People who film themselves, teach or hold video calls alone walk out of their own picture. They need a small desk stand that holds a phone, finds the user's face by itself and turns to keep it in frame. It must work with any phone and any app, so it may not rely on the phone's software. The user moves mostly from side to side and sets the picture's height once per session. The phone is used both upright and lying. The stand travels in a bag, works away from a socket, and should also go on an ordinary camera tripod.

We make phone accessories on our own lines and buy in electronic parts. Faults in the working parts must show before the product is closed.

| Need | Target or limit |
|---|---|
| Volume | 100,000 a year |
| Phones | 65 to 95 mm wide, up to 170 mm long, 9.5 mm thick and 250 g |
| Turning | endless both ways, 45°/s |
| View for finding faces | 105° |
| Steadiness with the heaviest phone | 8° slope, screen from 10° forward to 30° back |
| Screen angle holds | 4.5 N push at the phone holder's centre, base held |
| Running time | 5 h, following all the time |
| Charging | USB-C, 5 V; plug bodies up to 12.35 x 6.5 mm |
| Tripod | 1/4-20 UNC, ISO 1222 |
| Packed size | 160 mm high, 110 x 110 mm |
| Mass without phone | 250 g |
| Surroundings | indoors, 10 to 35 °C |
| Cost aim, ex works | US$14 |

# The design

The phone outweighs the stand. With 250 g held high above the desk, steadiness and turning torque both follow from where the phone sits, so I start there.

**What has to turn, and what may stay by hand**

The user moves sideways, so only the upright axis needs a motor. A second motor for tilt would follow a user who stands up, but it adds a gearbox, a driver and battery load. The US$14 aim decides against it. Tilt becomes a friction hinge, and the change from lying to upright a friction swivel.

Endless turning raises the question of wires. With the battery in the base, power needs a slip ring, and an 18.4 mm cell would more than double the base's 8.8 mm height. I put cell, motor, boards and camera in a 40.4 mm column and turn all of it on a fixed spindle. No wire crosses a joint, and the camera turns with the phone.

**Standing still under a heavy phone**

The hinge lies 132 mm above the desk and the swivel 68 mm higher. With the widest phone tilted 10° forward, the common centre of mass lies about 20 mm ahead of the pan axis and 148 mm up. Rubber strips reach 46 mm from the axis, so the stand tips at atan(26/148), about 10°. An 80 mm base would bring the feet in to 39 mm and tip at 7°, below the limit. The base is therefore 94 mm across. A 2 mm steel plate of that size would steady it further, but adds about 130 g and breaks the mass limit.

**Turning it**

At that tilt the turning parts pull with 0.089 N m about the column's foot. On an 8° slope, 0.089 x sin 8° = 0.012 N m of it resists the motor. Reaching 45°/s in 0.1 s with a 170 mm phone, about 0.00094 kg m², takes another 0.007 N m. I need 0.02 N m.

A 20BYJ46 geared stepper gives 0.02 N m at 11 rpm. Used directly it has little reserve, and its shaft would carry the tipping load. An 18-tooth pinion walking round a fixed gear of 27 raises this to 0.03 N m, about 0.028 after losses, and 45°/s then needs 11.25 rpm. The camera sees any error, so there is no encoder.

Plain bearings would be cheaper. Over a spacing of 10.6 mm the tipping load puts 8.4 N on each journal; at a friction of 0.2 on radii of 7.5 and 5 mm that costs 0.021 N m, and the weight adds about 0.007. Nothing would be left. I use two ball bearings, 6702ZZ and 6700ZZ. A 15 N wave washer takes up their play, because 0.01 mm there becomes about 0.17 mm at the phone.

**Holding the angle**

A 4.5 N push 68 mm from the hinge makes 0.31 N m, and phone, clamp and arm add 0.12 at 10° forward. Four prongs on the head interleave with the arm, squeezed by an M5 thumbscrew. At 0.4 N m of finger torque the screw pulls about 400 N. If only the two outer faces bear, they hold 2 x 0.2 x 400 N x 3.75 mm = 0.6 N m. The swivel is pressed by two nested wave springs, 50 N in all. Its hub face alone holds about 0.07 N m, against 0.022 from the widest phone sitting 9 mm off centre.

The jaw slides on two steel rods, each with a spring of 0.21 N/mm. Together they grip with 7 N at 65 mm and 20 N at 95 mm. In upright use friction at both jaws carries 2.5 N, so the rubber pads need a friction of only 0.18. Released empty from full opening, the jaw snaps shut with about 0.5 J, so each rod is riveted into the jaw as well as pressed.

**Five hours from one cell**

An 18500 cell holds 3.7 x 1.8 = 6.7 Wh. Face finding takes 0.69 W and the controller 0.04 W. One motor winding takes 25/60 = 0.42 W, or 0.51 W through its converter. The sum of 1.24 W gives 5.4 h. With both windings always fed it would be 3.8 h, so both are fed only for starting and stopping. An 18650 would give more time but raise the column by 15 mm, which uses up the packed height and costs steadiness.

**Seeing 105° from inside a column**

The lens sits behind a window in a recess. A 105° ray drawn straight would meet the bezel's rim 6.6 mm from centre, where the opening is 6.0. A polycarbonate window 1.5 mm thick bends it inward, and it passes at 5.6 mm. This assumes a camera whose entrance pupil lies 1 mm behind its front.

**A shell and a cartridge**

Faults must show before closing, so the column is two things. Tube and head form a shell that carries the phone. Bearings, motor, cell, boards and camera form a cartridge that is wired and tested in the open, then slid in from below. The frame inside carries only cell and boards.

At 100,000 a year the shaped plastic parts are injection moulded, with draft and with slides for side openings. Head, arm, clamp body and jaw are PC-ABS, for toughness in thin loaded walls. Tube, base, carrier and frame are ABS, and the spindle is PA6-GF30, because it must stay stiff under bearing load. Tapping screws go straight into moulded bosses. Both bearing seats are used as moulded, which saves machining. Feet and pads are die cut; the base stud and guide rods are cold headed.

Assembly starts with the bearings in the carrier, then spindle, washer, fixed gear and motor. Cell and boards go on the frame, the frame on the carrier, and the motor's and cell's plugs go in last. After the test the cartridge enters the shell, and four screws, driven through holes in the spindle's disc, close it. The light pipe is pressed in, the base screwed on by its tripod thread, and the arm joined by the thumbscrew. For service the light pipe must come out first, since it lies in the vision board's path.

**Check against the brief**

- Phones: met, with one condition. The jaws open from 62 to 98.5 mm, with 10.7 mm of depth. A 170 mm phone used upright must sit a few millimetres high in the jaws, or it touches the head when tilted 10° forward.
- Any app: met, as the stand finds faces with its own camera and needs nothing from the phone.
- Turning: endless is met on battery, as no wire crosses a joint. While charging it is not: the cable turns with the column and winds up, so the software must count the motor's steps and turn back in time, which isn't in the model yet. 45°/s is to be tested, since it runs the motor at its working limit.
- View: to be tested with the chosen camera; a deeper pupil loses the corners and calls for a wider bezel.
- Slope: met by sum, about 10° at 10° forward and 11° at 30° back.
- Push on the holder: to be tested, as friction and finger torque are assumed.
- Running time: to be tested. At a rounded 1.3 W it is 5.1 h, with almost no reserve. If it falls short, face finding must draw less.
- USB-C: not shown yet. The 12.8 x 6.9 mm window leaves the largest plug body 0.2 mm a side. The tolerances from socket to tube must be added up against that, and the window widened if they exceed it.
- Tripod: met, with a brass 1/4-20 nut 6 mm deep.
- Packed size: met at 144 mm high, thumbscrew wings upright, and 94 x 96 mm.
- Mass: met on an estimate of 220 g.
- 35 °C room: to be tested. I estimate 14 K/W, which puts the cell at 52 °C; the motor stops at 55. Charging in such a room would run hotter still, so the charger must be set to stop at a cell temperature of 45 °C, the usual charging limit of lithium-ion cells. It reads this from the cell's own thermistor, but the model doesn't state the setting. Charging adds 0.25 W of heat, so in a room above 45 - 14 x 1.49 = 24 °C the stand then charges only with following switched off. Whether that will do is a question to the buyer, not yet answered. The 10 °C end is met, as such cells may be charged from 0 °C.
- Fault finding before closing: met by the open cartridge.
- Cost: not costed; parts, moulding and assembly must be priced before release. One motor, no encoder, as-moulded seats and tapping screws serve it.

One weak spot must go, and here the design still misses what it needs. The hinge folds right back, and with the widest phone the stand tips past about 70° back; no stop prevents that. Before release the hinge needs a catch that stops the arm just past 30° back but lets the empty stand fold, which adds a part and some cost. A fixed stop would not do, as it would also block the way to the packed position. Still to be worked out are the catch's place beside the prongs, how a finger releases it, and the blow it takes when the arm drops back with a 250 g phone. The model below does not yet have this catch.

Some other weak spots stay open. Moulded bearing seats are coarser than bearing makers ask, and must be tuned on the first shots. Gear backlash of 0.15 mm lets the column swing about 1.3°, which only grease damps. If the picture still shakes on the first samples, a sprung split gear must take up the play. The distance at which a face is held is also still to be tested.

design.py (build123d, millimetres) builds the pieces and their assembly, and ends with product, the parts list, where each made piece names the folder of its shop programs. Its other words: bodies: what moves as one, the first standing still; joins: how the copies of a body hold; joints: a tree, each at 0 in the pose drawn; after: joints that move first; holds_by: the pair that keeps a setting, or hand, or load; loose: taken away before the rest moves; flexible: thin and springy; stops: copies that meet at the end of a range; couples: gears, screws, belts and cables; followers: pushed along until they touch; springs: their two ends; cables: drawn only; order: each copy with the way it comes from, and how far; show: about six seconds of the product at work; comes_out: pulls right out; prop: only held or worked on; limbs: a latch, tab or flap that bends as part of its piece; carries: the load of its use; yearly: how many are made in a year; spec: the ratings, loads, sizes and flows of such a product; drives: what moves each axis; tools: tool points with their payload. Part 1 of 2:

FILE: design.py
"""Q1 face-tracking phone stand.

The column turns without end on a spindle that is screwed to the base. Tube and head are a shell that
carries the phone. Bearings, geared stepper, cell, boards and camera are one cartridge, which is wired
and tested in the open and slides in from below; the motor's pinion walks round a gear on the spindle.
A friction hinge, a friction swivel and a sprung clamp carry the phone.
"""
import math
from functools import cache

from build123d import *


# ---------------------------------------------------------------- general
DRAFT = 0.6  # degrees
LEAN = math.tan(math.radians(DRAFT))
WALL = 2
LEAD_IN = 0.3
SCREW_D, PILOT_D, CLEAR_D, BOSS_D = 2.2, 1.75, 2.6, 5  # ST2.2 tapping screws
SHORT_SCREW, LONG_SCREW = 6.5, 9.5
BIG_SCREW_D, BIG_PILOT_D, BIG_CLEAR_D, BIG_SCREW = 2.9, 2.4, 3.3, 13  # ST2.9 tapping screws
TRIPOD_D, TRIPOD_PITCH = 6.35, 1.27  # 1/4-20 UNC tripod thread, ISO 1222

# ---------------------------------------------------------------- base
BASE_W, BASE_SIDE_R, BASE_CORNER_R, BASE_EDGE_R = 94, 210, 24, 0.6
BASE_Z = 0.6  # underside above the desk
DOME = [(1, 2.4), (0.87, 4.2), (0.72, 5.8), (0.5, 7.4), (0.26, 8.2)]  # share of the outline, height
HOLLOW = 0.87  # share of the outline that is cored out from below
WINDOW_W, WINDOW_SIDE_R, WINDOW_CORNER_R, WINDOW_END_R = 69, 170, 15, 6
SPOKE_W, HUB_R = 9.6, 13
SEAT_R, SEAT_H = 10, 8.8  # the column stands on this
FOOT_T, FOOT_W, FOOT_ARC, FOOT_INSET = 1, 3.6, 13, 2.75  # a strip under each side
STUD_AF, STUD_HEAD, STUD_Z, STUD_OUT = 9, 2.6, 4, 4.8
STUD_TOP = SEAT_H - STUD_Z + STUD_OUT

# ---------------------------------------------------------------- pan joint
DISC_Z = BASE_Z + SEAT_H
DISC_R, DISC_FOOT_R, DISC_H = 19.5, 19.1, 4.5
ACCESS_D = 4.6  # the screws and their driver pass through the disc
NUT_D, NUT_L, NUT_FLANGE_D, NUT_FLANGE_L, NUT_Z = 9, 6, 10, 1.2, 0.1  # tripod nut
LOWER_BEARING, UPPER_BEARING, BEARING_W = (15, 21), (10, 15), 4  # bore and outside of a 6702ZZ and a 6700ZZ
LOWER_BEARING_Z, UPPER_BEARING_Z, RING_T = 12.4, 23, 0.8
JOURNAL_PLAY, SEAT_PRESS, SEAT_L = 0.04, 0.08, 2.9
PRELOAD_D, PRELOAD_T, PRELOAD_H = 12.6, 0.2, 0.8  # wave washer on the upper bearing, 1.18 high when free
GEAR_Z = UPPER_BEARING_Z + BEARING_W + PRELOAD_H
MODULE, GEAR_TEETH, PINION_TEETH, BACKLASH = 0.5, 27, 18, 0.15
GEAR_H, STUB_D, STUB_FLATS, GEAR_WASHER_T = 4.5, 7.5, 6, 0.8
PINION_Y, PINION_H = -MODULE * (GEAR_TEETH + PINION_TEETH) / 2, 5.1
CARRIER_Z, CARRIER_R, FLANGE_T, TOWER_WALL, GATE_FLAT = 15.9, 18, 2.6, 1.7, 0.5
CLOCK_W, CLOCK_Y = 3, -16.7  # a rib in the tube and a notch in the carrier

# 20BYJ46 geared stepper, shaft down
MOTOR_Z, CAN_D, CAN_H, SHAFT_OFFSET = 37, 20, 16.5, 6.5
EAR_PITCH, EAR_W, EAR_T = 25, 6, 0.8
FORK_T, FORK_W, FORK_H = 1.2, 1.6, 1.6  # a fork on each pillar holds an ear by its edges
SHAFT_D, SHAFT_L, SHAFT_FLATS, FLATS_L = 5, 9.5, 3, 6
WIRE_COVER_OUT = 12.8
CAN_Y = PINION_Y + SHAFT_OFFSET
EARS = [(side * EAR_PITCH / 2, CAN_Y) for side in (-1, 1)]

# ---------------------------------------------------------------- column
TUBE_Z, TUBE_H, COLUMN_R = 14.4, 64.3, 20.2
LIP_H, LIP_R, SEAM, LIP_KEY_W = 3, 19.15, 0.6, 4
LIP_Z = TUBE_Z + TUBE_H + LIP_H
TUBE_DRAFT, HEAD_DRAFT = 0.6, 0.7  # the column's walls lean
LEDGE_Z = CARRIER_Z + FLANGE_T
BORE_R, FLANK_R = (17.6, 18.22), (18, 17.38)  # inside the tube, at its ledge and at its lip
FLANK_Y, SHUT_OFF = (-6.4, 7.7), 2.5  # where the flanks' core meets the bore's, and the angle at which it does
CARRIER_SCREWS = [(side * x, y) for x, y in ((10.3, -12), (12.1, 10.1)) for side in (-1, 1)]
TUBE_BOSS_D, TUBE_BOSS_H = 4.6, 8.1
HEAD_SCREWS, HEAD_BOSS_D, LUG_T = [(-14.4, 2), (14.4, 2)], 5.6, 5
LIGHT_Z, LIGHT_D, LIGHT_RING_D, LIGHT_RING_DEPTH = 76.8, 2.6, 5.4, 0.8
PIPE_L, PIPE_RIB_D, PIPE_PRESS = 15, 0.5, 0.1
PORT_Z = 69  # charging socket on the right flank
USB_W, USB_H, USB_L, USB_FACE_X = 8.94, 3.2, 6.8, 17.25  # USB Type-C receptacle
USB_WINDOW = (6.9, 12.8, 1)  # width, height and corner radius, for a USB Type-C plug's body of 6.5 x 12.35
KEY_W, KEY_SLIT, KEY_ROOT_Z, KEY_TIP_Z = 4.6, 1, 53, 71.3  # a tongue that lies flush in the wall
KEY_SPRING_L, KEY_SPRING_X = 7, -18.85  # its thinned root
KEY_PIVOT_Z = KEY_ROOT_Z + KEY_SPRING_L / 2
SWITCH_X, SWITCH_TRAVEL, KEY_SWING = -17.1, 0.2, 2.4

HEAD_Z = TUBE_Z + TUBE_H + SEAM
HEAD_TOP, HEAD_BEVEL = 111, 2
CEILING_Z = HEAD_TOP - WALL
LENS_Z, RECESS_Y, RECESS_R, RECESS_FLARE = 95, -15.8, 8.2, 22
BEZEL_ROOT_D, BEZEL_FACE_D, BEZEL_H, BEZEL_RIM_D, BEZEL_HOLE_D = 14.5, 13.2, 2.8, 12, 11
PANE_D, PANE_T, APERTURE_D = 8.8, 1.5, 7.2  # the window lies on a ledge, level with the recess's floor
CAMERA_W, CAMERA_T, BARREL_D, BARREL_L = 8.5, 3, 7, 2.9
BARREL_WAY_W, BARREL_WAY_WALL = 8, 1  # the lens slides up a groove behind the recess
TAPE_W, TAPE_H, TAPE_T = 7, 5, 1.1  # under the camera

# frame, cell and boards
LEG_X, LEG_Y, LEG_D, LEG_POCKET = 14.4, 2.4, 5.2, 0.8
LEGS = [(-LEG_X, LEG_Y), (LEG_X, LEG_Y)]
FRAME_Z, FRAME_TOP = LEDGE_Z - LEG_POCKET, 108.4
RAIL_X, RAIL_T, RAIL_TOP = 16.8, 1.8, 74
SIDE_X, SIDE_T, SIDE_BACK, SIDE_Z = 9.4, 1.6, 7.4, 28
SIDE_RAMP = (76, 83)  # between these heights the side walls come forward to the power board
PLATE_Y, PLATE_T, PLATE_W, PLATE_Z = -2.7, 1.4, 29, 86.4
SHELF_Z, SHELF_T, SHELF_BACK, GUSSET_H = 53.9, 2, 15.4, 5
HOOK_Z, HOOK_H, HOOK_SLOT = 42.5, 5, 1  # for the motor's wires
CELL_D, CELL_L, CELL_Y, CELL_PLAY = 18.4, 51, 8.2, 0.25
FOAM_D, FOAM_T = 14, 1.6
CELL_Z = (SHELF_Z + SHELF_T + CEILING_Z - CELL_L) / 2
BOARD_T, BOARD_HOLE_D, BOARD_CORNER_R = 1, 2.4, 1
POWER_Y, POWER_Z, POWER_W, POWER_H = -USB_H / 2, 70.4, 33.1, 31.2  # its back face, its middle
POWER_HOLES, CATCH_X, CATCH_LAP = [(-13, -11.8), (13, -11.8)], 12.8, 1.2
LEAD_NOTCH = (4.2, 4)  # the cell's leads come through the board's lower edge
VISION_Y, VISION_Z, VISION_W, VISION_H = -6.5, 94, 30.4, 29
VISION_HOLES = [(-12.2, 1.5), (12.2, 1.5)]
CAMERA_Y = VISION_Y - BOARD_T - TAPE_T - CAMERA_T
# sockets: middle of the housing on its board
CELL_SOCKET, MOTOR_SOCKET, HARNESS_SOCKET = (-5, -8), (4.5, -12), (4.5, -6)
HARNESS_SIDE_SOCKET, CAMERA_SOCKET = (5.6, -11.6), (0, -9)
# width, depth and height of a housing; ways and pitch
GH3, SH4, SH6 = (7, 4.25, 4.05, 3, 1.25), (6, 2.9, 4.25, 4, 1), (8, 2.9, 4.25, 6, 1)
PLUG_OUT = 2
SWITCH_W, SWITCH_D, SWITCH_H, SWITCH_OUT = 3.5, 2.9, 1.35, 0.65

# ---------------------------------------------------------------- tilt hinge
HINGE_Y, HINGE_Z, EYE_R, HINGE_BORE = 10.5, 132, 5, 5.2  # M5 thumbscrew
PRONGS, PRONG_T, PRONG_PITCH = 4, 2.7, 5.4  # prongs and leaves have draft
LEAF_T, GUSSET_T = 2.5, 2.15
STACK_X = (PRONGS - 1) * PRONG_PITCH / 2 + PRONG_T / 2
CHEEK_X, CHEEK_RELIEF, CHEEK_R, KNEE_R = 13.2, 0.3, 8, 14
CHEEK_BOSS_X, CHEEK_BOSS_R, WASHER_SEAT_X = 15.7, 6.4, 15
NUT_BOSS_X = 16.2
HINGE_NUT_T, HINGE_WASHER_T, BOLT_L = 4.7, 1, 35
KNOB_R, KNOB_L, WING_R, WING_T, WING_L, BOLT_DEPTH = 6, 10, 12, 4.4, 7.7, 2.8
TILT_FORWARD, TILT_BACK = 84, 180

# ---------------------------------------------------------------- arm and swivel (from the hinge's axis)
ARM_L, ARM_FRONT, ARM_BACK, ARM_WEB = 68, -16, -9.8, 2.4
ARM_CREASE = [(0, -12), (0, 5.2), (-5.8, 8.4), (-11, 19), (-11, 90)]  # y, z of the mould's parting
SWIVEL_R, SWIVEL_FLOOR, SPIGOT_D = 14, 1.8, 7.8
WAVE_D, WAVE_BORE, WAVE_T, WAVE_H, SHIM_T, PENNY_D, PENNY_T = 14, 8.2, 0.15, 0.6, 0.2, 16, 1.2
WAVE_STACK, SWIVEL_SCREW_L = WAVE_H + WAVE_T, 12  # two washers, nested; each is 1.08 high when free
SWIVEL_Z = HINGE_Z + ARM_L

# ---------------------------------------------------------------- clamp (from the swivel's axis, in the plane of the rods)
ROD_Y, ROD_X, ROD_D = -10.2, 12.2, 2.5
CLAMP_W, CLAMP_T, CLAMP_WALL, CLAMP_BOTTOM = 32, 8.2, 1.4, -43
CLAMP_BACK, CLAMP_RIM = CLAMP_T / 2, CLAMP_WALL - CLAMP_T / 2
CLAMP_HUB = HINGE_Y + ARM_FRONT - ROD_Y
JAW_SHUT, JAW_OPEN = 62, 98.5  # between the pads, for phones 65 to 95 wide
PHONE_L, PHONE_W, PHONE_T, PHONE_R, PHONE_X = 163, 76, 7.5, 12, 2.7
PAD_T, PAD_W, PAD_L, PAD_R = 1, 14, 10, 1
LOWER_SEAT = -39.7
UPPER_SEAT = LOWER_SEAT + PHONE_W + 2 * PAD_T
JAW_ROOT_W, JAW_TIP_W, JAW_TIP_Y, HOOK_Y = 16.6, 15, -17.3, -14.8
LOWER_HOOK, UPPER_HOOK = 5.3, 3
BEAD_X, BEAD_R, BEAD_OUT = 6.1, 1.15, 0.5  # an upright bead at each corner of a hook
BAR_T, BAR_ABOVE, BAR_BELOW, BAR_HOLE_D, BAR_HOLE_DEPTH = 7.4, 7.7, 3.4, 4.8, 3.6
CLAMP_TOP = UPPER_SEAT - BAR_BELOW - (PHONE_W - JAW_SHUT)
GUIDE_L, ROD_GRIP, ROD_PRESS, ROD_STEP = 4.5, 5, 0.08, 1
ROD_L, ROD_HEAD_D, ROD_HEAD_H, ROD_POINT = 69, 5.1, 1.2, 0.3
TAIL_D, RIVET_D, RIVET_H = 2.2, 4.2, 0.8  # each rod's tail passes the jaw's step and is riveted over
ROD_TIP = BAR_ABOVE - BAR_HOLE_DEPTH - ROD_STEP  # above the pad's seat
SPRING_Z = UPPER_SEAT + ROD_TIP - ROD_L  # on the rod's head
SPRING_D, SPRING_WIRE, SPRING_COILS, SPRING_FREE = 4.2, 0.45, 37, 72
SPRING_L = CLAMP_TOP - GUIDE_L - SPRING_Z
COVER_SCREWS = [15, -27]


# ================================================================ sketches and small solids
def figure(plane, *points):
    """A closed polygon on a plane."""
    with BuildSketch(plane) as sketch:
        with BuildLine():
            Polyline(*points, close=True)
        make_face()
    return sketch.sketch


def peg(at, way, d, length, draft=DRAFT):
    """A boss or a core pin that narrows from its root."""
    plane = Plane(origin=at, z_dir=way)
    if not draft:
        return Solid.make_cylinder(d / 2, length, plane)
    return Solid.make_cone(d / 2, d / 2 - length * math.tan(math.radians(draft)), length, plane)


def pilot(at, way, depth, d=PILOT_D):
    """The cored hole for a tapping screw, with its lead-in."""
    return peg(at, way, d, depth).fuse(peg(at, way, d + 2 * LEAD_IN, LEAD_IN + 0.1, 45))


def outward(x, y):
    """A place in the column, its x axis toward the wall."""
    return Pos(x, y) * Rot(0, 0, math.degrees(math.atan2(y, x)))


def level(z):
    return Plane.XY.offset(z)


def facing_front(y):
    """Sketch x and y are x and z; it extrudes toward -y."""
    return Plane.XZ.offset(-y)


def facing_back(y):
    """Sketch x and y are -x and z; it extrudes toward +y."""
    return Plane(origin=(0, y, 0), x_dir=(-1, 0, 0), z_dir=(0, 1, 0))


def drafted_band(y, depth, low, high):
    """In the yz plane: from low to high at y, and narrowing over its depth."""
    lost = abs(depth) * LEAN
    return figure(Plane.YZ, (y, low), (y + depth, low + lost), (y + depth, high - lost), (y, high))


def bowed_square(plane, width, side_r, corner_r):
    with BuildSketch(plane) as sketch:
        Rectangle(2 * width, 2 * width)
        for angle in range(0, 360, 90):
            with Locations(Rot(0, 0, angle) * Pos(side_r - width / 2, 0)):
                Circle(side_r, mode=Mode.INTERSECT)
        fillet(sketch.vertices(), corner_r)
    return sketch.sketch


def base_outline(share, z):
    return bowed_square(level(z), BASE_W * share, BASE_SIDE_R * share, BASE_CORNER_R * share)


def window_outlines(grown):
    with BuildSketch() as sketch:
        add(bowed_square(Plane.XY, WINDOW_W + 2 * grown, WINDOW_SIDE_R + grown, WINDOW_CORNER_R + grown))
        Rectangle(BASE_W, SPOKE_W - 2 * grown, mode=Mode.SUBTRACT)
        Rectangle(SPOKE_W - 2 * grown, BASE_W, mode=Mode.SUBTRACT)
        Circle(HUB_R - grown, mode=Mode.SUBTRACT)
        corners = [v for v in sketch.vertices() if min(abs(v.X), abs(v.Y)) < SPOKE_W / 2 + 0.1]
        fillet([v for v in corners if math.hypot(v.X, v.Y) > 2 * HUB_R], WINDOW_END_R + grown)
        fillet([v for v in sketch.vertices() if math.hypot(v.X, v.Y) < HUB_R + 0.1], 3 + grown)
    return sketch.sketch


def foot_outline(plane, grown=0):
    """A curved strip about its own middle; it follows a bowed side."""
    r = BASE_SIDE_R - FOOT_INSET
    with BuildSketch(plane) as sketch:
        SlotArc(Edge.make_circle(r, Plane(origin=(0, -r, 0)), 90 - FOOT_ARC / 2, 90 + FOOT_ARC / 2), FOOT_W + 2 * grown)
    return sketch.sketch


def foot_places():
    return [Rot(0, 0, angle) * Pos(0, BASE_W / 2 - FOOT_INSET, 0) for angle in range(0, 360, 90)]


def two_flats(plane, d, flats):
    with BuildSketch(plane) as sketch:
        Circle(d / 2)
        Rectangle(2 * d, flats, mode=Mode.INTERSECT)
    return sketch.sketch


def hexagon(plane, across_flats):
    with BuildSketch(plane) as sketch:
        RegularPolygon(across_flats / 2, 6, major_radius=False)
    return sketch.sketch


def involute_gear(plane, teeth):
    """20 degree spur teeth, one of them on +x, thinned by half the backlash."""
    pitch_r, pressure = MODULE * teeth / 2, math.radians(20)
    base_r, tip_r, root_r = pitch_r * math.cos(pressure), pitch_r + MODULE, pitch_r - 1.25 * MODULE
    roll = lambda r: math.tan(math.acos(base_r / r)) - math.acos(base_r / r)
    half = lambda r: (math.pi * MODULE - BACKLASH) / (4 * pitch_r) + roll(pitch_r) - roll(max(r, base_r))
    spot = lambda r, angle: (r * math.cos(angle), r * math.sin(angle))
    radii = [base_r + (tip_r - base_r) * step / 4 for step in range(5)]
    with BuildSketch(plane) as sketch:
        with BuildLine():
            for k in range(teeth):
                middle, following = 2 * math.pi * k / teeth, 2 * math.pi * (k + 1) / teeth
                for side in (-1, 1):
                    Line(spot(root_r, middle + side * half(root_r)), spot(base_r, middle + side * half(base_r)))
                    Spline([spot(r, middle + side * half(r)) for r in radii])
                RadiusArc(spot(tip_r, middle - half(tip_r)), spot(tip_r, middle + half(tip_r)), -tip_r)
                RadiusArc(spot(root_r, middle + half(root_r)), spot(root_r, following - half(root_r)), -root_r)
        make_face()
    return sketch.sketch


def column_r(z):
    """The column is widest at its seam, and has draft each way."""
    above = z - HEAD_Z + SEAM / 2
    return COLUMN_R - abs(above) * math.tan(math.radians(HEAD_DRAFT if above > 0 else TUBE_DRAFT))


# ================================================================ base
@cache
def make_base():
    windows, window_walls = window_outlines(0), window_outlines(1.8)
    foot_seat = foot_outline(Plane.XY, 0.15)
    with BuildPart() as room:
        hollow = [(HOLLOW, DOME[1][1] - WALL), *((share, z - WALL) for share, z in DOME[2:])]
        loft([base_outline(share, z) for share, z in hollow])
        extrude(base_outline(*hollow[0]), amount=-hollow[0][1])
        extrude(window_walls, amount=SEAT_H, taper=-2, mode=Mode.SUBTRACT)
        add(peg((0, 0, 0), (0, 0, 1), 13, SEAT_H, -1), mode=Mode.SUBTRACT)
    with BuildPart() as base:
        loft([base_outline(share, z) for share, z in DOME])
        extrude(base_outline(*DOME[0]), amount=-DOME[0][1])
        extrude(windows, amount=SEAT_H, taper=-1, mode=Mode.SUBTRACT)
        wall_edges = [edge for face in base.faces() if abs(face.normal_at().Z) < 0.1 for edge in face.edges()]
        fillet([edge for face in base.faces() if face.normal_at().Z > 0.5 for edge in face.edges() if edge in wall_edges], BASE_EDGE_R)
        add(peg((0, 0, SEAT_H), (0, 0, -1), 2 * SEAT_R, 1.5, -10))
        add(room.part, mode=Mode.SUBTRACT)
        for place in foot_places():
            extrude(place * foot_seat, amount=FOOT_T - BASE_Z, mode=Mode.SUBTRACT)
        add(peg((0, 0, 0), (0, 0, 1), 9, STUD_Z - 1.8, 2), mode=Mode.SUBTRACT)
        add(Pos(0, 0, STUD_Z) * make_base_stud(), mode=Mode.SUBTRACT)
    return base.part


@cache
def make_base_stud():
    with BuildPart() as stud:
        revolve(figure(Plane.XZ, (0, 0), (TRIPOD_D / 2, 0), (TRIPOD_D / 2, STUD_TOP - 0.6), (TRIPOD_D / 2 - 0.6, STUD_TOP), (0, STUD_TOP)), Axis.Z)
        extrude(hexagon(Plane.XY, STUD_AF), amount=STUD_HEAD)
    return stud.part


def make_foot():
    with BuildPart() as foot:
        extrude(foot_outline(Plane.XY), amount=FOOT_T)
    return foot.part


# ================================================================ pan joint, inside
def make_spindle():
    """The lower bearing stands on its shoulder, the upper slides on its journal, and the gear seats on that journal's end."""
    shoulder, upper, journal_end = LOWER_BEARING_Z - DISC_Z, UPPER_BEARING_Z - DISC_Z, GEAR_Z - DISC_Z
    low_r, high_r = ((bore - JOURNAL_PLAY) / 2 for bore, _ in (LOWER_BEARING, UPPER_BEARING))
    low_end, top, nut_r = shoulder + BEARING_W, journal_end + GEAR_H - 0.2, NUT_D / 2 - LEAD_IN
    hollow = top - BIG_SCREW - 1.5
    with BuildPart() as spindle:
        revolve(figure(Plane.XZ, (nut_r, 0), (DISC_FOOT_R - 0.3, 0), (DISC_FOOT_R, 0.3), (DISC_R, DISC_H), (DISC_R - 1.6, DISC_H),
                       (DISC_FOOT_R - 1.6, WALL), (low_r + RING_T + 0.4, WALL), (low_r + RING_T, shoulder), (low_r, shoulder),
                       (low_r, low_end - LEAD_IN), (low_r - LEAD_IN, low_end), (high_r + 0.4, low_end + 2), (high_r, upper - 0.3),
                       (high_r, journal_end - LEAD_IN), (high_r - LEAD_IN, journal_end), (0, journal_end), (0, hollow), (2.6, hollow),
                       (3.3, NUT_Z + NUT_L), (nut_r, NUT_Z + NUT_L)), Axis.Z)
        add(Pos(0, 0, NUT_Z) * make_tripod_nut(), mode=Mode.SUBTRACT)
        extrude(two_flats(level(journal_end), STUB_D - 0.06, STUB_FLATS - 0.06), amount=top - journal_end, taper=DRAFT)
        chamfer(spindle.edges().group_by(Axis.Z)[-1], LEAD_IN)
        add(pilot((0, 0, top), (0, 0, -1), BIG_SCREW - 0.3, BIG_PILOT_D + 0.1), mode=Mode.SUBTRACT)
        for x, y in (*LEGS, *CARRIER_SCREWS):
            add(peg((x, y, 0), (0, 0, 1), ACCESS_D, DISC_H, -DRAFT), mode=Mode.SUBTRACT)
    return spindle.part


@cache
def make_tripod_nut():
    """Its knurl takes the torque, and its flange the stud's pull."""
    with BuildPart() as nut:
        Cylinder(NUT_D / 2, NUT_L, align=(Align.CENTER, Align.CENTER, Align.MIN))
        chamfer(nut.edges().sort_by(Axis.Z)[0], LEAD_IN)
        with Locations((0, 0, NUT_L)):
            Cylinder(NUT_FLANGE_D / 2, NUT_FLANGE_L, align=(Align.CENTER, Align.CENTER, Align.MAX))
        Hole(TRIPOD_D / 2)
    return nut.part


def make_inner_ring(bearing):
    return ring(bearing[0] + 2 * RING_T, bearing[0], BEARING_W)


def make_outer_ring(bearing):
    """With its balls, cage and two shields."""
    shield, r, w = bearing[0] / 2 + RING_T + 0.03, bearing[1] / 2, BEARING_W
    with BuildPart() as outer:
        revolve(figure(Plane.XZ, (shield, 0.3), (r - RING_T, 0.3), (r - RING_T, 0), (r - 0.15, 0), (r, 0.15), (r, w - 0.15), (r - 0.15, w),
                       (r - RING_T, w), (r - RING_T, w - 0.3), (shield, w - 0.3)), Axis.Z)
    return outer.part


def make_fixed_gear():
    with BuildPart() as gear:
        extrude(involute_gear(Plane.XY, GEAR_TEETH), amount=GEAR_H)
        extrude(two_flats(Plane.XY, STUB_D, STUB_FLATS), amount=GEAR_H, mode=Mode.SUBTRACT)
    return gear.part


def make_pinion():
    with BuildPart() as pinion:
        extrude(involute_gear(Plane.XY, PINION_TEETH), amount=PINION_H)
        extrude(two_flats(Plane.XY, SHAFT_D - 0.1, SHAFT_FLATS - 0.06), amount=PINION_H, mode=Mode.SUBTRACT)
        chamfer(pinion.faces().sort_by(Axis.Z)[-1].inner_wires()[0].edges(), LEAD_IN)
    return pinion.part


def make_carrier():
    """Both bearing seats and the motor's place in one moulding. Each outer ring is pressed home to a shoulder of its own."""
    low_r, high_r = ((outside - SEAT_PRESS) / 2 for _, outside in (LOWER_BEARING, UPPER_BEARING))
    low, high = LOWER_BEARING_Z + BEARING_W - CARRIER_Z, UPPER_BEARING_Z - CARRIER_Z
    bottom, top, knee, pillar_h = low - BEARING_W + 0.2, high + BEARING_W, 4.6, MOTOR_Z - CARRIER_Z
    with BuildPart() as fork:
        with BuildSketch(level(pillar_h + FORK_H)):
            Rectangle(FORK_W, EAR_W + 2 * FORK_T)
        extrude(amount=FLANGE_T - pillar_h - FORK_H, taper=-DRAFT)
        edge, mouth = EAR_W / 2, pillar_h + FORK_H
        extrude(figure(Plane.YZ, (-edge, pillar_h), (edge, pillar_h), (edge, pillar_h + EAR_T), (edge + 0.4, mouth), (-edge - 0.4, mouth), (-edge, pillar_h + EAR_T)),
                amount=FORK_W, both=True, mode=Mode.SUBTRACT)
    with BuildPart() as carrier:
        revolve(figure(Plane.XZ, (low_r + LEAD_IN, bottom), (low_r + TOWER_WALL - 0.1, bottom), (low_r + TOWER_WALL, 0), (CARRIER_R, 0),
                       (CARRIER_R, FLANGE_T - LEAD_IN), (CARRIER_R - LEAD_IN, FLANGE_T), (low_r + 0.8, FLANGE_T), (high_r + WALL, knee + 0.8),
                       (high_r + TOWER_WALL + 0.1, top), (high_r + LEAD_IN, top), (high_r, high + SEAT_L), (high_r, high), (high_r - RING_T + 0.1, high),
                       (high_r - RING_T + 0.2, knee), (low_r - RING_T, low + 0.4), (low_r - RING_T + 0.1, low), (low_r, low), (low_r, low - SEAT_L)), Axis.Z)
        for x, y in EARS:
            add(peg((x, y, FLANGE_T), (0, 0, 1), BOSS_D + 0.5, pillar_h - FLANGE_T))
            with Locations((x, y, 0)):
                add(fork.part)
            with BuildSketch(level(FLANGE_T)):
                with Locations(outward(x, y)):
                    Rectangle(4.8, 1.5, align=(Align.MAX, Align.CENTER))
            extrude(amount=top - FLANGE_T - 0.5, taper=DRAFT)
            add(pilot((x, y, pillar_h), (0, 0, -1), SHORT_SCREW), mode=Mode.SUBTRACT)
            add(peg((x, y, 0), (0, 0, 1), 2.2, pillar_h - SHORT_SCREW - WALL), mode=Mode.SUBTRACT)
        with Locations(*LEGS, *CARRIER_SCREWS):
            Cylinder(CLEAR_D / 2, 2 * FLANGE_T, mode=Mode.SUBTRACT)
        for x, y in LEGS:
            add(peg((x, y, FLANGE_T - LEG_POCKET), (0, 0, 1), LEG_D + 0.1, LEG_POCKET, -5), mode=Mode.SUBTRACT)
        with Locations((0, CLOCK_Y + 0.1)):
            Box(CLOCK_W + 0.2, WALL, 2 * FLANGE_T, align=(Align.CENTER, Align.MAX, Align.CENTER), mode=Mode.SUBTRACT)
        with Locations((0, CARRIER_R)):  # keeps the gate's scar off the tube
            Box(CARRIER_R, 2 * GATE_FLAT, 2 * FLANGE_T, mode=Mode.SUBTRACT)
    return carrier.part


def make_motor_case():
    """The ears' face lies on z = 0, the shaft points to -z."""
    with BuildPart() as case:
        with Locations((0, SHAFT_OFFSET)):
            Cylinder(CAN_D / 2, CAN_H, align=(Align.CENTER, Align.CENTER, Align.MIN))
        fillet(case.edges().sort_by(Axis.Z)[-1], 0.8)
        with BuildSketch():
            with Locations((0, SHAFT_OFFSET)):
                SlotOverall(EAR_PITCH + EAR_W, EAR_W)
                with GridLocations(EAR_PITCH, 0, 2, 1):
                    Circle(CLEAR_D / 2, mode=Mode.SUBTRACT)
        extrude(amount=EAR_T)
        with Locations((0, SHAFT_OFFSET, 6)):
            Box(10, WIRE_COVER_OUT, 9.5, align=(Align.CENTER, Align.MIN, Align.MIN))
        Cylinder(3.4, 1.5, align=(Align.CENTER, Align.CENTER, Align.MAX))
        Cylinder(SHAFT_D / 2 + 0.03, 10, mode=Mode.SUBTRACT)
    return case.part


def make_motor_shaft():
    with BuildPart() as shaft:
        add(peg((0, 0, -SHAFT_L), (0, 0, 1), SHAFT_D, SHAFT_L + 4.9, 0))
        with Locations(*[(0, side * (SHAFT_FLATS + SHAFT_D) / 2, -SHAFT_L) for side in (-1, 1)]):
            Box(2 * SHAFT_D, SHAFT_D, FLATS_L, align=(Align.CENTER, Align.CENTER, Align.MIN), mode=Mode.SUBTRACT)
    return shaft.part


# ================================================================ column
def flank_band():
    """The flanks and their lugs are cored from below, the rest of the bore from above.."""
    ledge, lip_top, (front, back) = LEDGE_Z - TUBE_Z, LIP_Z - TUBE_Z, FLANK_Y
    lost = (lip_top - ledge) * math.tan(math.radians(SHUT_OFF))
    with BuildPart() as band:
        extrude(figure(Plane.YZ, (front, ledge), (back, ledge), (back - lost, lip_top), (front + lost, lip_top)), amount=COLUMN_R, both=True)
    return band.part


def usb_window():
    """A plug's body passes through the wall, up to the socket's mouth."""
    with BuildPart() as window:
        with BuildSketch(Plane.YZ.offset(USB_FACE_X - 0.5)):
            with Locations((0, PORT_Z - TUBE_Z)):
                RectangleRounded(*USB_WINDOW)
        extrude(amount=4, taper=-1)
    return window.part


def key_cuts():
    """A slit frees the key from the left flank, and a groove thins its root to a spring.."""
    root, tip, half = KEY_ROOT_Z - TUBE_Z, KEY_TIP_Z - TUBE_Z + KEY_SLIT / 2, (KEY_W + KEY_SLIT) / 2
    with BuildPart() as cuts:
        with BuildSketch(Plane.YZ.offset(-RAIL_X)):
            with BuildLine():
                FilletPolyline((-half, root - 2), (-half, tip), (half, tip), (half, root - 2), radius=2)
                offset(amount=KEY_SLIT / 2)
            make_face()
        extrude(amount=-4)
        extrude(figure(Plane.XZ, (KEY_SPRING_X, root), (KEY_SPRING_X, root + KEY_SPRING_L), (KEY_SPRING_X - 1.5, root + KEY_SPRING_L + 1.5), (KEY_SPRING_X - 1.5, root - 1.5)),
                amount=half, both=True)
    return cuts.part


def make_tube():
    foot_r, top_r = column_r(TUBE_Z), column_r(TUBE_Z + TUBE_H)
    ledge, lip_top = LEDGE_Z - TUBE_Z, LIP_Z - TUBE_Z
    light = Vector(0, -column_r(LIGHT_Z), LIGHT_Z - TUBE_Z)
    with BuildPart() as flanks:
        add(Solid.make_cone(*FLANK_R, lip_top - ledge, level(ledge)))
        add(flank_band(), mode=Mode.INTERSECT)
    with BuildPart() as bore:
        add(Solid.make_cone(*BORE_R, lip_top - ledge, level(ledge)))
        add(flank_band(), mode=Mode.SUBTRACT)
    with BuildPart() as tube:
        revolve(figure(Plane.XZ, (CARRIER_R + 0.45, 0), (foot_r - 0.25, 0), (foot_r, 0.25), (top_r, TUBE_H), (LIP_R + 0.05, TUBE_H), (LIP_R, lip_top),
                       (0, lip_top), (0, ledge), (CARRIER_R + 0.1, ledge), (CARRIER_R + 0.16, LEAD_IN)), Axis.Z)
        add(bore.part, mode=Mode.SUBTRACT)
        add(flanks.part, mode=Mode.SUBTRACT)
        for x, y in CARRIER_SCREWS:
            with BuildSketch(level(ledge)):
                with Locations(outward(x, y)):
                    Circle(TUBE_BOSS_D / 2)
                    Rectangle(2.6, TUBE_BOSS_D, align=(Align.MIN, Align.CENTER))
            extrude(amount=TUBE_BOSS_H, taper=DRAFT)
            add(pilot((x, y, ledge), (0, 0, 1), TUBE_BOSS_H), mode=Mode.SUBTRACT)
        with BuildSketch(level(ledge)):  # it clocks the carrier
            with Locations((0, CLOCK_Y)):
                Rectangle(CLOCK_W, WALL, align=(Align.CENTER, Align.MAX))
        extrude(amount=0.6 - ledge, taper=5)
        for x, y in HEAD_SCREWS:  # the lugs end level with the lip, so that the head has one seat
            with BuildSketch(level(lip_top)):
                with Locations((x, y)):
                    Circle(HEAD_BOSS_D / 2 + 0.1)
                    Rectangle(3.6, HEAD_BOSS_D + 0.2, align=(Align.MIN if x > 0 else Align.MAX, Align.CENTER))
            extrude(amount=-LUG_T, taper=1)
            add(peg((x, y, lip_top - LUG_T), (0, 0, 1), BIG_CLEAR_D, LUG_T), mode=Mode.SUBTRACT)
        with BuildSketch(level(TUBE_H)):  # for the head's key
            with Locations((0, LIP_R)):
                Rectangle(LIP_KEY_W + 0.1, 3)
        extrude(amount=LIP_H, taper=-2, mode=Mode.SUBTRACT)
        add(usb_window(), mode=Mode.SUBTRACT)
        add(key_cuts(), mode=Mode.SUBTRACT)
        add(peg(light - Vector(0, 1, 0), (0, 1, 0), LIGHT_D, 4, 0), mode=Mode.SUBTRACT)
        add(peg(light - Vector(0, 0.1, 0), (0, 1, 0), LIGHT_RING_D + 0.2, LIGHT_RING_DEPTH + 0.1, 52), mode=Mode.SUBTRACT)
    return tube.part


def make_light_pipe():
    """Its collar seats at z = 0; the rod runs toward the LED along -z. Four crush ribs take up the scatter of its hole."""
    r, rib = LIGHT_D / 2, (LIGHT_D + PIPE_PRESS - PIPE_RIB_D) / 2
    with BuildPart() as pipe:
        revolve(figure(Plane.XZ, (0, -PIPE_L), (r - 0.25, -PIPE_L), (r - 0.1, 0), (r + 0.2, 0), (r + 0.2, 0.7), (r - 0.3, 1), (0, 1)), Axis.Z)
        with PolarLocations(rib, 4):
            add(peg((0, 0, 0), (0, 0, -1), PIPE_RIB_D, 1.5, 0))
            add(peg((0, 0, -1.5), (0, 0, -1), PIPE_RIB_D, 1, 11))
    return pipe.part


def make_frame():
    """Two walls beside the cell, joined by its shelf and by a plate that shields it from the vision board.
    The rails guide the cartridge up the tube. It carries nothing of the head.."""
    foot, shelf, rails, plate, top, ramp, ramp_end = (z - FRAME_Z for z in (SIDE_Z, SHELF_Z, RAIL_TOP, PLATE_Z, FRAME_TOP, *SIDE_RAMP))
    floor, back, leg_in, inner = shelf + SHELF_T, PLATE_Y + PLATE_T, 2 * LEG_X - RAIL_X, SIDE_X + SIDE_T / 2
    with BuildPart() as walls:
        with BuildSketch(facing_back(POWER_Y)):
            with GridLocations(2 * inner, 0, 2, 1):
                Rectangle(SIDE_T, 2 * top + 2)
        extrude(amount=SIDE_BACK - POWER_Y, taper=DRAFT)
        extrude(figure(Plane.YZ, (LEG_Y, foot), (SIDE_BACK, foot + 4), (SIDE_BACK, top - 8), (back, top - 1), (POWER_Y, top - 1), (POWER_Y, ramp_end), (LEG_Y, ramp)),
                amount=RAIL_X, both=True, mode=Mode.INTERSECT)
    with BuildPart() as shelf_board:
        extrude(drafted_band(LEG_Y, SHELF_BACK - LEG_Y, shelf, floor), amount=inner, both=True)
        extrude(figure(Plane.XY, (-inner, 0), (inner, 0), (inner, SIDE_BACK - 1), (SIDE_X + 0.2, SIDE_BACK), (SIDE_X - 0.2, 12.5), (5, SHELF_BACK), (-5, SHELF_BACK),
                       (0.2 - SIDE_X, 12.5), (-SIDE_X - 0.2, SIDE_BACK), (-inner, SIDE_BACK - 1)), amount=top, mode=Mode.INTERSECT)
    with BuildPart() as gussets:
        for side in (-1, 1):
            extrude(figure(Plane.XY, *[(side * x, y) for x, y in ((SIDE_X - 1.5, LEG_Y), (inner, LEG_Y), (inner, SIDE_BACK - 1), (SIDE_X + 0.2, SIDE_BACK),
                                                                  (SIDE_X - 0.2, 12.5), (SIDE_X - 1.3, 12.5))]), amount=top, dir=(0, 0, 1))
        extrude(figure(Plane.YZ, (LEG_Y, shelf - GUSSET_H), (SIDE_BACK, shelf - GUSSET_H + 0.2), (12.5, shelf + 0.5), (LEG_Y, shelf + 0.5)),
                amount=RAIL_X, both=True, mode=Mode.INTERSECT)
    with BuildPart() as frame:
        for side in (-1, 1):
            extrude(figure(facing_front(LEG_Y), *[(side * x, z) for x, z in ((RAIL_X, 7), (RAIL_X, rails - 2), (RAIL_X - 1, rails), (SIDE_X - 2, rails), (SIDE_X - 2, floor - 0.5),
                                                                             (inner, floor - 0.5), (inner, foot + 2), (leg_in, 7))]), amount=RAIL_T, dir=(0, 1, 0))
        add(peg((0, CELL_Y, floor - 0.5), (0, 0, 1), CELL_D + 2 * CELL_PLAY, top, 0), mode=Mode.SUBTRACT)
        add(walls.part)
        add(shelf_board.part)
        add(gussets.part)
        extrude(figure(Plane.YZ, (PLATE_Y, plate), (back, plate), (back, top - 0.9), (PLATE_Y + 0.5, top), (PLATE_Y, top)), amount=PLATE_W / 2, both=True)
        for x, y in LEGS:
            add(peg((x, y, 0), (0, 0, 1), LEG_D, LONG_SCREW + 0.5, 0))
            with Locations((x, y, LONG_SCREW)):
                Box(1.3, 2.4, floor - LONG_SCREW + 2, align=(Align.CENTER, Align.MAX, Align.MIN))
            add(pilot((x, y, 0), (0, 0, 1), LONG_SCREW - 1), mode=Mode.SUBTRACT)
        hook, slot = HOOK_Z - FRAME_Z, SIDE_X - HOOK_SLOT
        extrude(figure(facing_front(LEG_Y), (inner, hook), (inner, hook + 1.2), (slot, hook + 1.2), (slot, hook + HOOK_H), (slot - 1, hook + HOOK_H), (slot - 1, hook)),
                amount=2.6, dir=(0, 1, 0))
        for u, v in POWER_HOLES:  # the power board's top edge slides under two catches, and its foot is screwed
            z = POWER_Z + v - FRAME_Z
            add(peg((u, LEG_Y, z), (0, -1, 0), BOSS_D - 0.4, LEG_Y - POWER_Y))
            add(pilot((u, POWER_Y, z), (0, 1, 0), SHORT_SCREW), mode=Mode.SUBTRACT)
            tip = POWER_Z + POWER_H / 2 - CATCH_LAP - FRAME_Z
            extrude(figure(Plane.YZ.offset(math.copysign(CATCH_X, u)), (PLATE_Y, plate + 2), (PLATE_Y, tip + 0.5), (PLATE_Y - 0.4, tip), (PLATE_Y - 1.2, tip), (PLATE_Y - 1.2, plate + 1)),
                    amount=1.3, both=True)
        with Locations((USB_FACE_X - USB_L / 2, LEG_Y, PORT_Z - FRAME_Z)):  # backs the charging socket
            Box(4, LEG_Y - USB_H / 2 - 0.15, 6, align=(Align.CENTER, Align.MAX, Align.CENTER))
        for u, v in VISION_HOLES:
            z = VISION_Z + v - FRAME_Z
            add(peg((u, PLATE_Y, z), (0, -1, 0), BOSS_D - 0.6, PLATE_Y - VISION_Y))
            add(pilot((u, VISION_Y, z), (0, 1, 0), back - VISION_Y), mode=Mode.SUBTRACT)
    return frame.part


def lens_recess(grown):
    """The U round the lens, open upward; it extrudes toward the front."""
    with BuildSketch(facing_front(RECESS_Y + grown)) as sketch:
        with BuildLine():
            r, z, spread = RECESS_R + grown, LENS_Z - HEAD_Z, 30 * LEAN * bool(grown)
            ThreePointArc((-r, z), (0, z - r), (r, z))
            Polyline((r, z), (r + spread, z + 30), (-r - spread, z + 30), (-r, z))
        make_face()
    return sketch.sketch


def prong_places():
    return [(k - (PRONGS - 1) / 2) * PRONG_PITCH for k in range(PRONGS)]


def make_head():
    top, ceiling, lens, eye = HEAD_TOP - HEAD_Z, CEILING_Z - HEAD_Z, LENS_Z - HEAD_Z, HINGE_Z - HEAD_Z
    rim_r, top_r, rebate = column_r(HEAD_Z), column_r(HEAD_TOP - HEAD_BEVEL), LIP_H - SEAM
    with BuildPart() as prong:
        root = top - 1.6
        with BuildSketch(Plane.YZ):
            with BuildLine():
                ThreePointArc((-EYE_R, eye), (0, eye + EYE_R), (EYE_R, eye))
                Polyline((EYE_R, eye), (EYE_R + (eye - root) * LEAN, root), (-EYE_R - (eye - root) * LEAN, root), (-EYE_R, eye))
            make_face()
        extrude(amount=PRONG_T, both=True)
        foot, tip = (PRONG_T / 2 + (eye - EYE_R - z) * LEAN for z in (root, eye + 2 * EYE_R))
        extrude(figure(Plane.XZ, (-foot, root), (foot, root), (tip, eye + 2 * EYE_R), (-tip, eye + 2 * EYE_R)), amount=2 * EYE_R, both=True, mode=Mode.INTERSECT)
    with BuildPart() as way:  # with a ramp at its mouth
        face, mouth, half = RECESS_Y + BARREL_WAY_WALL, lens - RECESS_R - WALL - 0.6, BARREL_WAY_W / 2
        extrude(figure(Plane.YZ, (face, lens), (face - 0.09, mouth + 2), (face - 1.2, mouth), (face + WALL, mouth), (face + WALL, lens)), amount=half + 1, both=True)
        extrude(figure(Plane.XZ, (-half, lens), (-half - 0.3, mouth), (half + 0.3, mouth), (half, lens)), amount=COLUMN_R, both=True, mode=Mode.INTERSECT)
    with BuildPart() as room:
        revolve(figure(Plane.XZ, (0, 0), (LIP_R + 0.3, 0), (LIP_R + 0.12, 0.2), (LIP_R + 0.1, rebate), (rim_r - WALL, rebate), (top_r - WALL, ceiling), (0, ceiling)), Axis.Z)
        extrude(lens_recess(WALL).rotate(Axis((0, RECESS_Y + WALL, lens + CAMERA_W / 2), (1, 0, 0)), -DRAFT), amount=6, taper=-RECESS_FLARE / 2, mode=Mode.SUBTRACT)
        add(way.part)
        for x, y in HEAD_SCREWS:
            with BuildSketch(level(rebate)):
                with Locations(outward(x, y)):
                    Circle(HEAD_BOSS_D / 2)
                    Rectangle(4.5, HEAD_BOSS_D, align=(Align.MIN, Align.CENTER))
            extrude(amount=ceiling - rebate, taper=-DRAFT, mode=Mode.SUBTRACT)
        for u, _ in VISION_HOLES:  # the frame's plate rides up between these ribs and the bosses
            face = PLATE_Y - 0.1
            extrude(figure(Plane.YZ.offset(u), (face, ceiling), (face, ceiling - 1.6), (face - 1.4, ceiling - 2.9), (face - 2.6, ceiling - 2.9), (face - 2.6, ceiling)),
                    amount=0.6, both=True, mode=Mode.SUBTRACT)
        with Locations((0, rim_r - WALL, 0)):  # key into the gap in the tube's lip
            Box(LIP_KEY_W, 2, rebate, align=(Align.CENTER, Align.MIN, Align.MIN), mode=Mode.SUBTRACT)
    with BuildPart() as head:
        revolve(figure(Plane.XZ, (0, 0), (rim_r, 0), (top_r, top - HEAD_BEVEL), (top_r - HEAD_BEVEL, top), (0, top)), Axis.Z)
        with Locations(*[(x, HINGE_Y, 0) for x in prong_places()]):
            add(prong.part)
        for side in (-1, 1):  # flat friction faces for the arm's cheeks
            add(peg((side * STACK_X, HINGE_Y, eye), (-side, 0, 0), 2 * EYE_R - 0.2, 1, 0))
        add(room.part, mode=Mode.SUBTRACT)
        extrude(lens_recess(0), amount=5, taper=-RECESS_FLARE, mode=Mode.SUBTRACT)
        add(peg((0, RECESS_Y, lens), (0, 1, 0), BEZEL_HOLE_D, WALL + 0.02, 0), mode=Mode.SUBTRACT)
        add(peg((-CHEEK_X, HINGE_Y, eye), (1, 0, 0), HINGE_BORE, 2 * CHEEK_X, 0), mode=Mode.SUBTRACT)
        for x, y in HEAD_SCREWS:
            add(pilot((x, y, rebate), (0, 0, 1), ceiling - rebate - 1, BIG_PILOT_D + 0.1), mode=Mode.SUBTRACT)
    return head.part


def make_lens_bezel():
    """It seats on z = 0 and looks along +z. The thick window bends the outer rays inward, so that ledge and cone leave 105 degrees of view free."""
    spigot, back, pane, aperture = BEZEL_HOLE_D / 2 - 0.05, 0.1 - BARREL_WAY_WALL, PANE_D / 2 + 0.1, APERTURE_D / 2
    with BuildPart() as bezel:
        revolve(figure(Plane.XZ, (aperture - 0.3, back), (spigot - LEAD_IN, back), (spigot, back + LEAD_IN), (spigot, 0), (BEZEL_ROOT_D / 2, 0), (BEZEL_FACE_D / 2, BEZEL_H),
                       (BEZEL_RIM_D / 2, BEZEL_H), (pane, PANE_T), (pane, 0), (aperture, 0)), Axis.Z)
        fillet(bezel.edges().group_by(Axis.Z)[-1].sort_by(SortBy.RADIUS)[-1], LEAD_IN)
    return bezel.part


def make_lens_window():
    with BuildPart() as pane:
        Cylinder(PANE_D / 2, PANE_T, align=(Align.CENTER, Align.CENTER, Align.MIN))
    return pane.part


def make_camera():
    with BuildPart() as camera:
        Box(CAMERA_W, CAMERA_W, CAMERA_T, align=(Align.CENTER, Align.CENTER, Align.MAX))
        revolve(figure(Plane.XZ, (0, 0), (BARREL_D / 2, 0), (BARREL_D / 2, BARREL_L), (2.8, BARREL_L), (2.3, BARREL_L - 0.8), (0, BARREL_L - 0.8)), Axis.Z)
    return camera.part


def make_camera_lens():
    with BuildPart() as lens:
        with BuildSketch(Plane.XZ):
            with BuildLine():
                Polyline((0, 0.75), (0, 0), (2.2, 0))
                RadiusArc((2.2, 0), (0, 0.75), -3.6)
            make_face()
        revolve(axis=Axis.Z)
    return lens.part


def make_camera_pad():
    with BuildPart() as pad:
        with BuildSketch():
            RectangleRounded(TAPE_W, TAPE_H, PAD_R)
        extrude(amount=TAPE_T)
    return pad.part


def make_cell():
    with BuildPart() as cell:
        Cylinder(CELL_D / 2, CELL_L, align=(Align.CENTER, Align.CENTER, Align.MIN))
        fillet(cell.edges().filter_by(GeomType.CIRCLE), 0.6)
    return cell.part


def make_cell_pad():
    with BuildPart() as pad:
        Cylinder(FOAM_D / 2, FOAM_T, align=(Align.CENTER, Align.CENTER, Align.MIN))
    return pad.part


# ================================================================ boards, sockets and plugs
def make_power_board():
    with BuildPart() as board:
        with BuildSketch() as outline:
            Rectangle(POWER_W, POWER_H)
            with Locations((CELL_SOCKET[0], -POWER_H / 2)):
                Rectangle(*LEAD_NOTCH, align=(Align.CENTER, Align.MIN), mode=Mode.SUBTRACT)
            fillet(outline.vertices(), BOARD_CORNER_R)
            with Locations(*POWER_HOLES):
                Circle(BOARD_HOLE_D / 2, mode=Mode.SUBTRACT)
        extrude(amount=BOARD_T)
    return board.part


def make_vision_board():
    with BuildPart() as board:
        with BuildSketch():
            RectangleRounded(VISION_W, VISION_H, BOARD_CORNER_R)
            with Locations(*VISION_HOLES):
                Circle(BOARD_HOLE_D / 2, mode=Mode.SUBTRACT)
        extrude(amount=BOARD_T)
    return board.part


def plug_nose(size, grip=0):
    """The section of a plug inside its socket, with the rib that keys it."""
    width, depth = size[:2]
    with BuildSketch(level(1)) as sketch:
        Rectangle(width - 1 + grip, depth - 1)
        with Locations((width / 2 - 1, depth / 2 - 0.5)):
            Rectangle(0.6, 0.5)
    return sketch.sketch


def make_socket(size):
    """A JST housing that opens toward +z."""
    with BuildPart() as socket:
        Box(*size[:3], align=(Align.CENTER, Align.CENTER, Align.MIN))
        extrude(plug_nose(size), amount=size[2], mode=Mode.SUBTRACT)
    return socket.part


def make_plug(size):
    width, depth, height = size[:3]
    with BuildPart() as plug:
        extrude(plug_nose(size, grip=0.04), amount=height - 1)
        with Locations((0, 0, height)):
            Box(width, depth - 0.2, PLUG_OUT, align=(Align.CENTER, Align.CENTER, Align.MIN))
    return plug.part


def make_camera_socket():
    with BuildPart() as socket:
        Box(15.1, 5.6, 2, align=(Align.CENTER, Align.CENTER, Align.MIN))
        with Locations((0, -2.8, 1)):
            Box(12.6, 7, 0.4, mode=Mode.SUBTRACT)
    return socket.part


def make_usb_socket():
    """Its mouth lies on z = 0 and opens toward +z."""
    with BuildPart() as socket:
        with BuildSketch():
            RectangleRounded(USB_W, USB_H, 1.3)
        extrude(amount=-USB_L)
        with BuildSketch():
            RectangleRounded(8.34, 2.56, 1.1)
        extrude(amount=-6.2, mode=Mode.SUBTRACT)
        with Locations((0, 0, -6.2)):
            Box(6.7, 0.7, 4.45, align=(Align.CENTER, Align.CENTER, Align.MIN))
    return socket.part


def make_key_switch():
    """The tip of its button lies on z = 0 and is pushed toward -z."""
    with BuildPart() as switch:
        with Locations((0, 0, -SWITCH_OUT)):
            Box(SWITCH_W, SWITCH_H, SWITCH_D, align=(Align.CENTER, Align.CENTER, Align.MAX))
        Box(1.75, 1.05, 1.6 + SWITCH_TRAVEL, align=(Align.CENTER, Align.CENTER, Align.MAX), mode=Mode.SUBTRACT)
    return switch.part


def make_switch_button():
    with BuildPart() as button:
        Box(1.7, 1, 1.6, align=(Align.CENTER, Align.CENTER, Align.MAX))
    return button.part

# ================================================================ tilt hinge and arm
def drafted_blade(x, thickness):
    """A wall across x that is thickest along the arm's parting, and thins toward the front and the back."""
    reach, half = 30, thickness / 2
    with BuildPart() as blade:
        for (y0, z0), (y1, z1) in zip(ARM_CREASE, ARM_CREASE[1:]):
            section = figure(level(z0), (x - half, y0), (x - half + reach * LEAN, y0 - reach), (x + half - reach * LEAN, y0 - reach),
                             (x + half, y0), (x + half - reach * LEAN, y0 + reach), (x - half + reach * LEAN, y0 + reach))
            extrude(section, amount=math.hypot(y1 - y0, z1 - z0), dir=Vector(0, y1 - y0, z1 - z0).normalized())
    return blade.part


def make_arm():
    """The hinge's axis is the x axis. The knee lets the clamp fold flat against the back of the column."""
    inner, bend, crease = STACK_X + CHEEK_RELIEF, 18.3, ARM_CREASE[-1][0]
    leaves = [x + PRONG_PITCH / 2 for x in prong_places()[:-1]]
    heel = Vector(CHEEK_R, 0).rotate(Axis.Z, 48)
    with BuildPart() as cheeks:
        with BuildSketch(Plane.YZ):
            with BuildLine():
                RadiusArc((-KNEE_R, KNEE_R - CHEEK_R), (0, -CHEEK_R), -KNEE_R)
                RadiusArc((0, -CHEEK_R), heel, -CHEEK_R)
                Polyline(heel, (ARM_BACK, bend), (ARM_BACK, ARM_L - 3), (ARM_FRONT, ARM_L - 3), (ARM_FRONT, 21), (-KNEE_R, 16), (-KNEE_R, KNEE_R - CHEEK_R))
            make_face()
        extrude(amount=CHEEK_BOSS_X, both=True)
        add([drafted_blade(side * (inner + CHEEK_X) / 2, CHEEK_X - inner) for side in (-1, 1)], mode=Mode.INTERSECT)
    with BuildPart() as gussets:
        extrude(figure(Plane.YZ, (-EYE_R + 0.1, 0), (3.6, 3.2), (ARM_BACK, bend), (-9, 13), (-6.3, 8.4), (-EYE_R + 0.1, 7)), amount=STACK_X, both=True)
        add([drafted_blade(x, GUSSET_T) for x in leaves], mode=Mode.INTERSECT)
    with BuildPart() as eyes:
        add(peg((-CHEEK_X, 0, 0), (1, 0, 0), 2 * EYE_R, 2 * CHEEK_X, 0))
        add([*(drafted_blade(x, LEAF_T) for x in leaves), *(drafted_blade(side * (STACK_X + 1), 2) for side in (-1, 1))], mode=Mode.INTERSECT)
    with BuildPart() as arm:
        add(cheeks.part)
        extrude(figure(Plane.YZ, (-5.3, 8.4), (ARM_BACK, bend), (ARM_BACK, ARM_L - 3), (ARM_BACK - ARM_WEB, ARM_L - 3), (ARM_BACK - ARM_WEB, 19.5), (-8, 10), (-6.3, 8.4)),
                amount=inner + 1, both=True)
        add(gussets.part)
        add(eyes.part)
        for side, face in ((-1, NUT_BOSS_X), (1, CHEEK_BOSS_X)):
            add(peg((side * face, 0, 0), (-side, 0, 0), 2 * CHEEK_BOSS_R, face - CHEEK_X + 1.2, -3))
        add(peg((-NUT_BOSS_X, 0, 0), (1, 0, 0), HINGE_BORE, 2 * NUT_BOSS_X, 0), mode=Mode.SUBTRACT)
        add(peg((WASHER_SEAT_X, 0, 0), (1, 0, 0), 10.3, HINGE_WASHER_T, -5), mode=Mode.SUBTRACT)  # sinks the washer
        extrude(hexagon(Plane.YZ.offset(-NUT_BOSS_X), 8.2), amount=HINGE_NUT_T, taper=DRAFT, mode=Mode.SUBTRACT)  # traps the nut
        with BuildSketch(facing_front(ARM_BACK - ARM_WEB)):  # cross ribs
            with Locations((0, 30), (0, 42)):
                Rectangle(2 * inner + 1, 1.4)
        extrude(amount=2.8)
        # the swivel's head
        add(peg((0, crease, ARM_L), (0, -1, 0), 2 * SWIVEL_R, crease - ARM_FRONT))
        add(peg((0, crease, ARM_L), (0, 1, 0), 2 * SWIVEL_R, ARM_BACK - crease))
        with BuildSketch(facing_back(ARM_FRONT)):
            with Locations((0, ARM_L)):
                Circle(SWIVEL_R - 1.8)
                Circle(PENNY_D / 2 + 2.2, mode=Mode.SUBTRACT)
        extrude(amount=2.9, mode=Mode.SUBTRACT)
        add(peg((0, ARM_FRONT + SWIVEL_FLOOR, ARM_L), (0, 1, 0), PENNY_D + 0.5, 5, -1), mode=Mode.SUBTRACT)
        add(peg((0, ARM_FRONT, ARM_L), (0, 1, 0), SPIGOT_D + 0.3, SWIVEL_FLOOR, 0), mode=Mode.SUBTRACT)
    return arm.part


def make_knob():
    """It bears on z = 0, and is moulded round the head of its bolt."""
    with BuildPart() as knob:
        with BuildSketch(level(KNOB_L)):
            RectangleRounded(2 * WING_R, WING_T, 1)
        extrude(amount=-WING_L, taper=1)
        add(peg((0, 0, KNOB_L), (0, 0, -1), 2 * KNOB_R, KNOB_L, 1))
        chamfer(knob.edges().sort_by(Axis.Z)[0], 0.4)
        add(Pos(0, 0, BOLT_DEPTH) * make_hinge_bolt(), mode=Mode.SUBTRACT)
    return knob.part


# ================================================================ clamp
def clamp_outline(plane, inset=0):
    with BuildSketch(plane) as sketch:
        with Locations((0, (CLAMP_TOP + CLAMP_BOTTOM) / 2)):
            RectangleRounded(CLAMP_W - 2 * inset, CLAMP_TOP - CLAMP_BOTTOM - 2 * inset, 1.2)
    return sketch.sketch


def jaw_plan(root_y):
    """A jaw from above: it narrows toward its two rounded, beaded corners."""
    with BuildSketch() as sketch:
        Polygon((-JAW_TIP_W / 2, JAW_TIP_Y), (JAW_TIP_W / 2, JAW_TIP_Y), (JAW_ROOT_W / 2, root_y), (-JAW_ROOT_W / 2, root_y), align=None)
        fillet(sketch.vertices().group_by(Axis.Y)[0], 1.5)
        with Locations(*[(side * BEAD_X, JAW_TIP_Y - BEAD_OUT + BEAD_R) for side in (-1, 1)]):
            Circle(BEAD_R)
    return sketch.sketch


def hook_blade():
    """The room behind the lower hook: the mould reaches it through a window in the back. Its sides carry on the jaw's."""
    back, hook_top = CLAMP_BACK + 1, LOWER_SEAT + LOWER_HOOK
    back_x = (JAW_TIP_W + (JAW_ROOT_W - JAW_TIP_W) * (back - JAW_TIP_Y) / (CLAMP_RIM - JAW_TIP_Y)) / 2
    with BuildPart() as blade:
        extrude(figure(Plane.YZ, (HOOK_Y, LOWER_SEAT), (back, LOWER_SEAT - 0.2), (back, hook_top + 1.2), (HOOK_Y, hook_top)), amount=JAW_ROOT_W, both=True)
        extrude(figure(Plane.XY, (-JAW_TIP_W / 2, JAW_TIP_Y), (JAW_TIP_W / 2, JAW_TIP_Y), (back_x, back), (-back_x, back)), amount=-CLAMP_BOTTOM, both=True, mode=Mode.INTERSECT)
    return blade.part


def rod_channel(r, low, high):
    """The room for a rod and its spring, open to the front.."""
    flare = 4 * LEAN
    with BuildPart() as channel:
        with BuildSketch(level(low - 1)):
            with BuildLine():
                ThreePointArc((-r, 0), (0, r), (r, 0))
                Polyline((r, 0), (r + flare, -4), (-r - flare, -4), (-r, 0))
            make_face()
        extrude(amount=high - low + 2)
        extrude(drafted_band(-4, 8, low - flare, high + flare), amount=2 * r, both=True, mode=Mode.INTERSECT)
    return channel.part
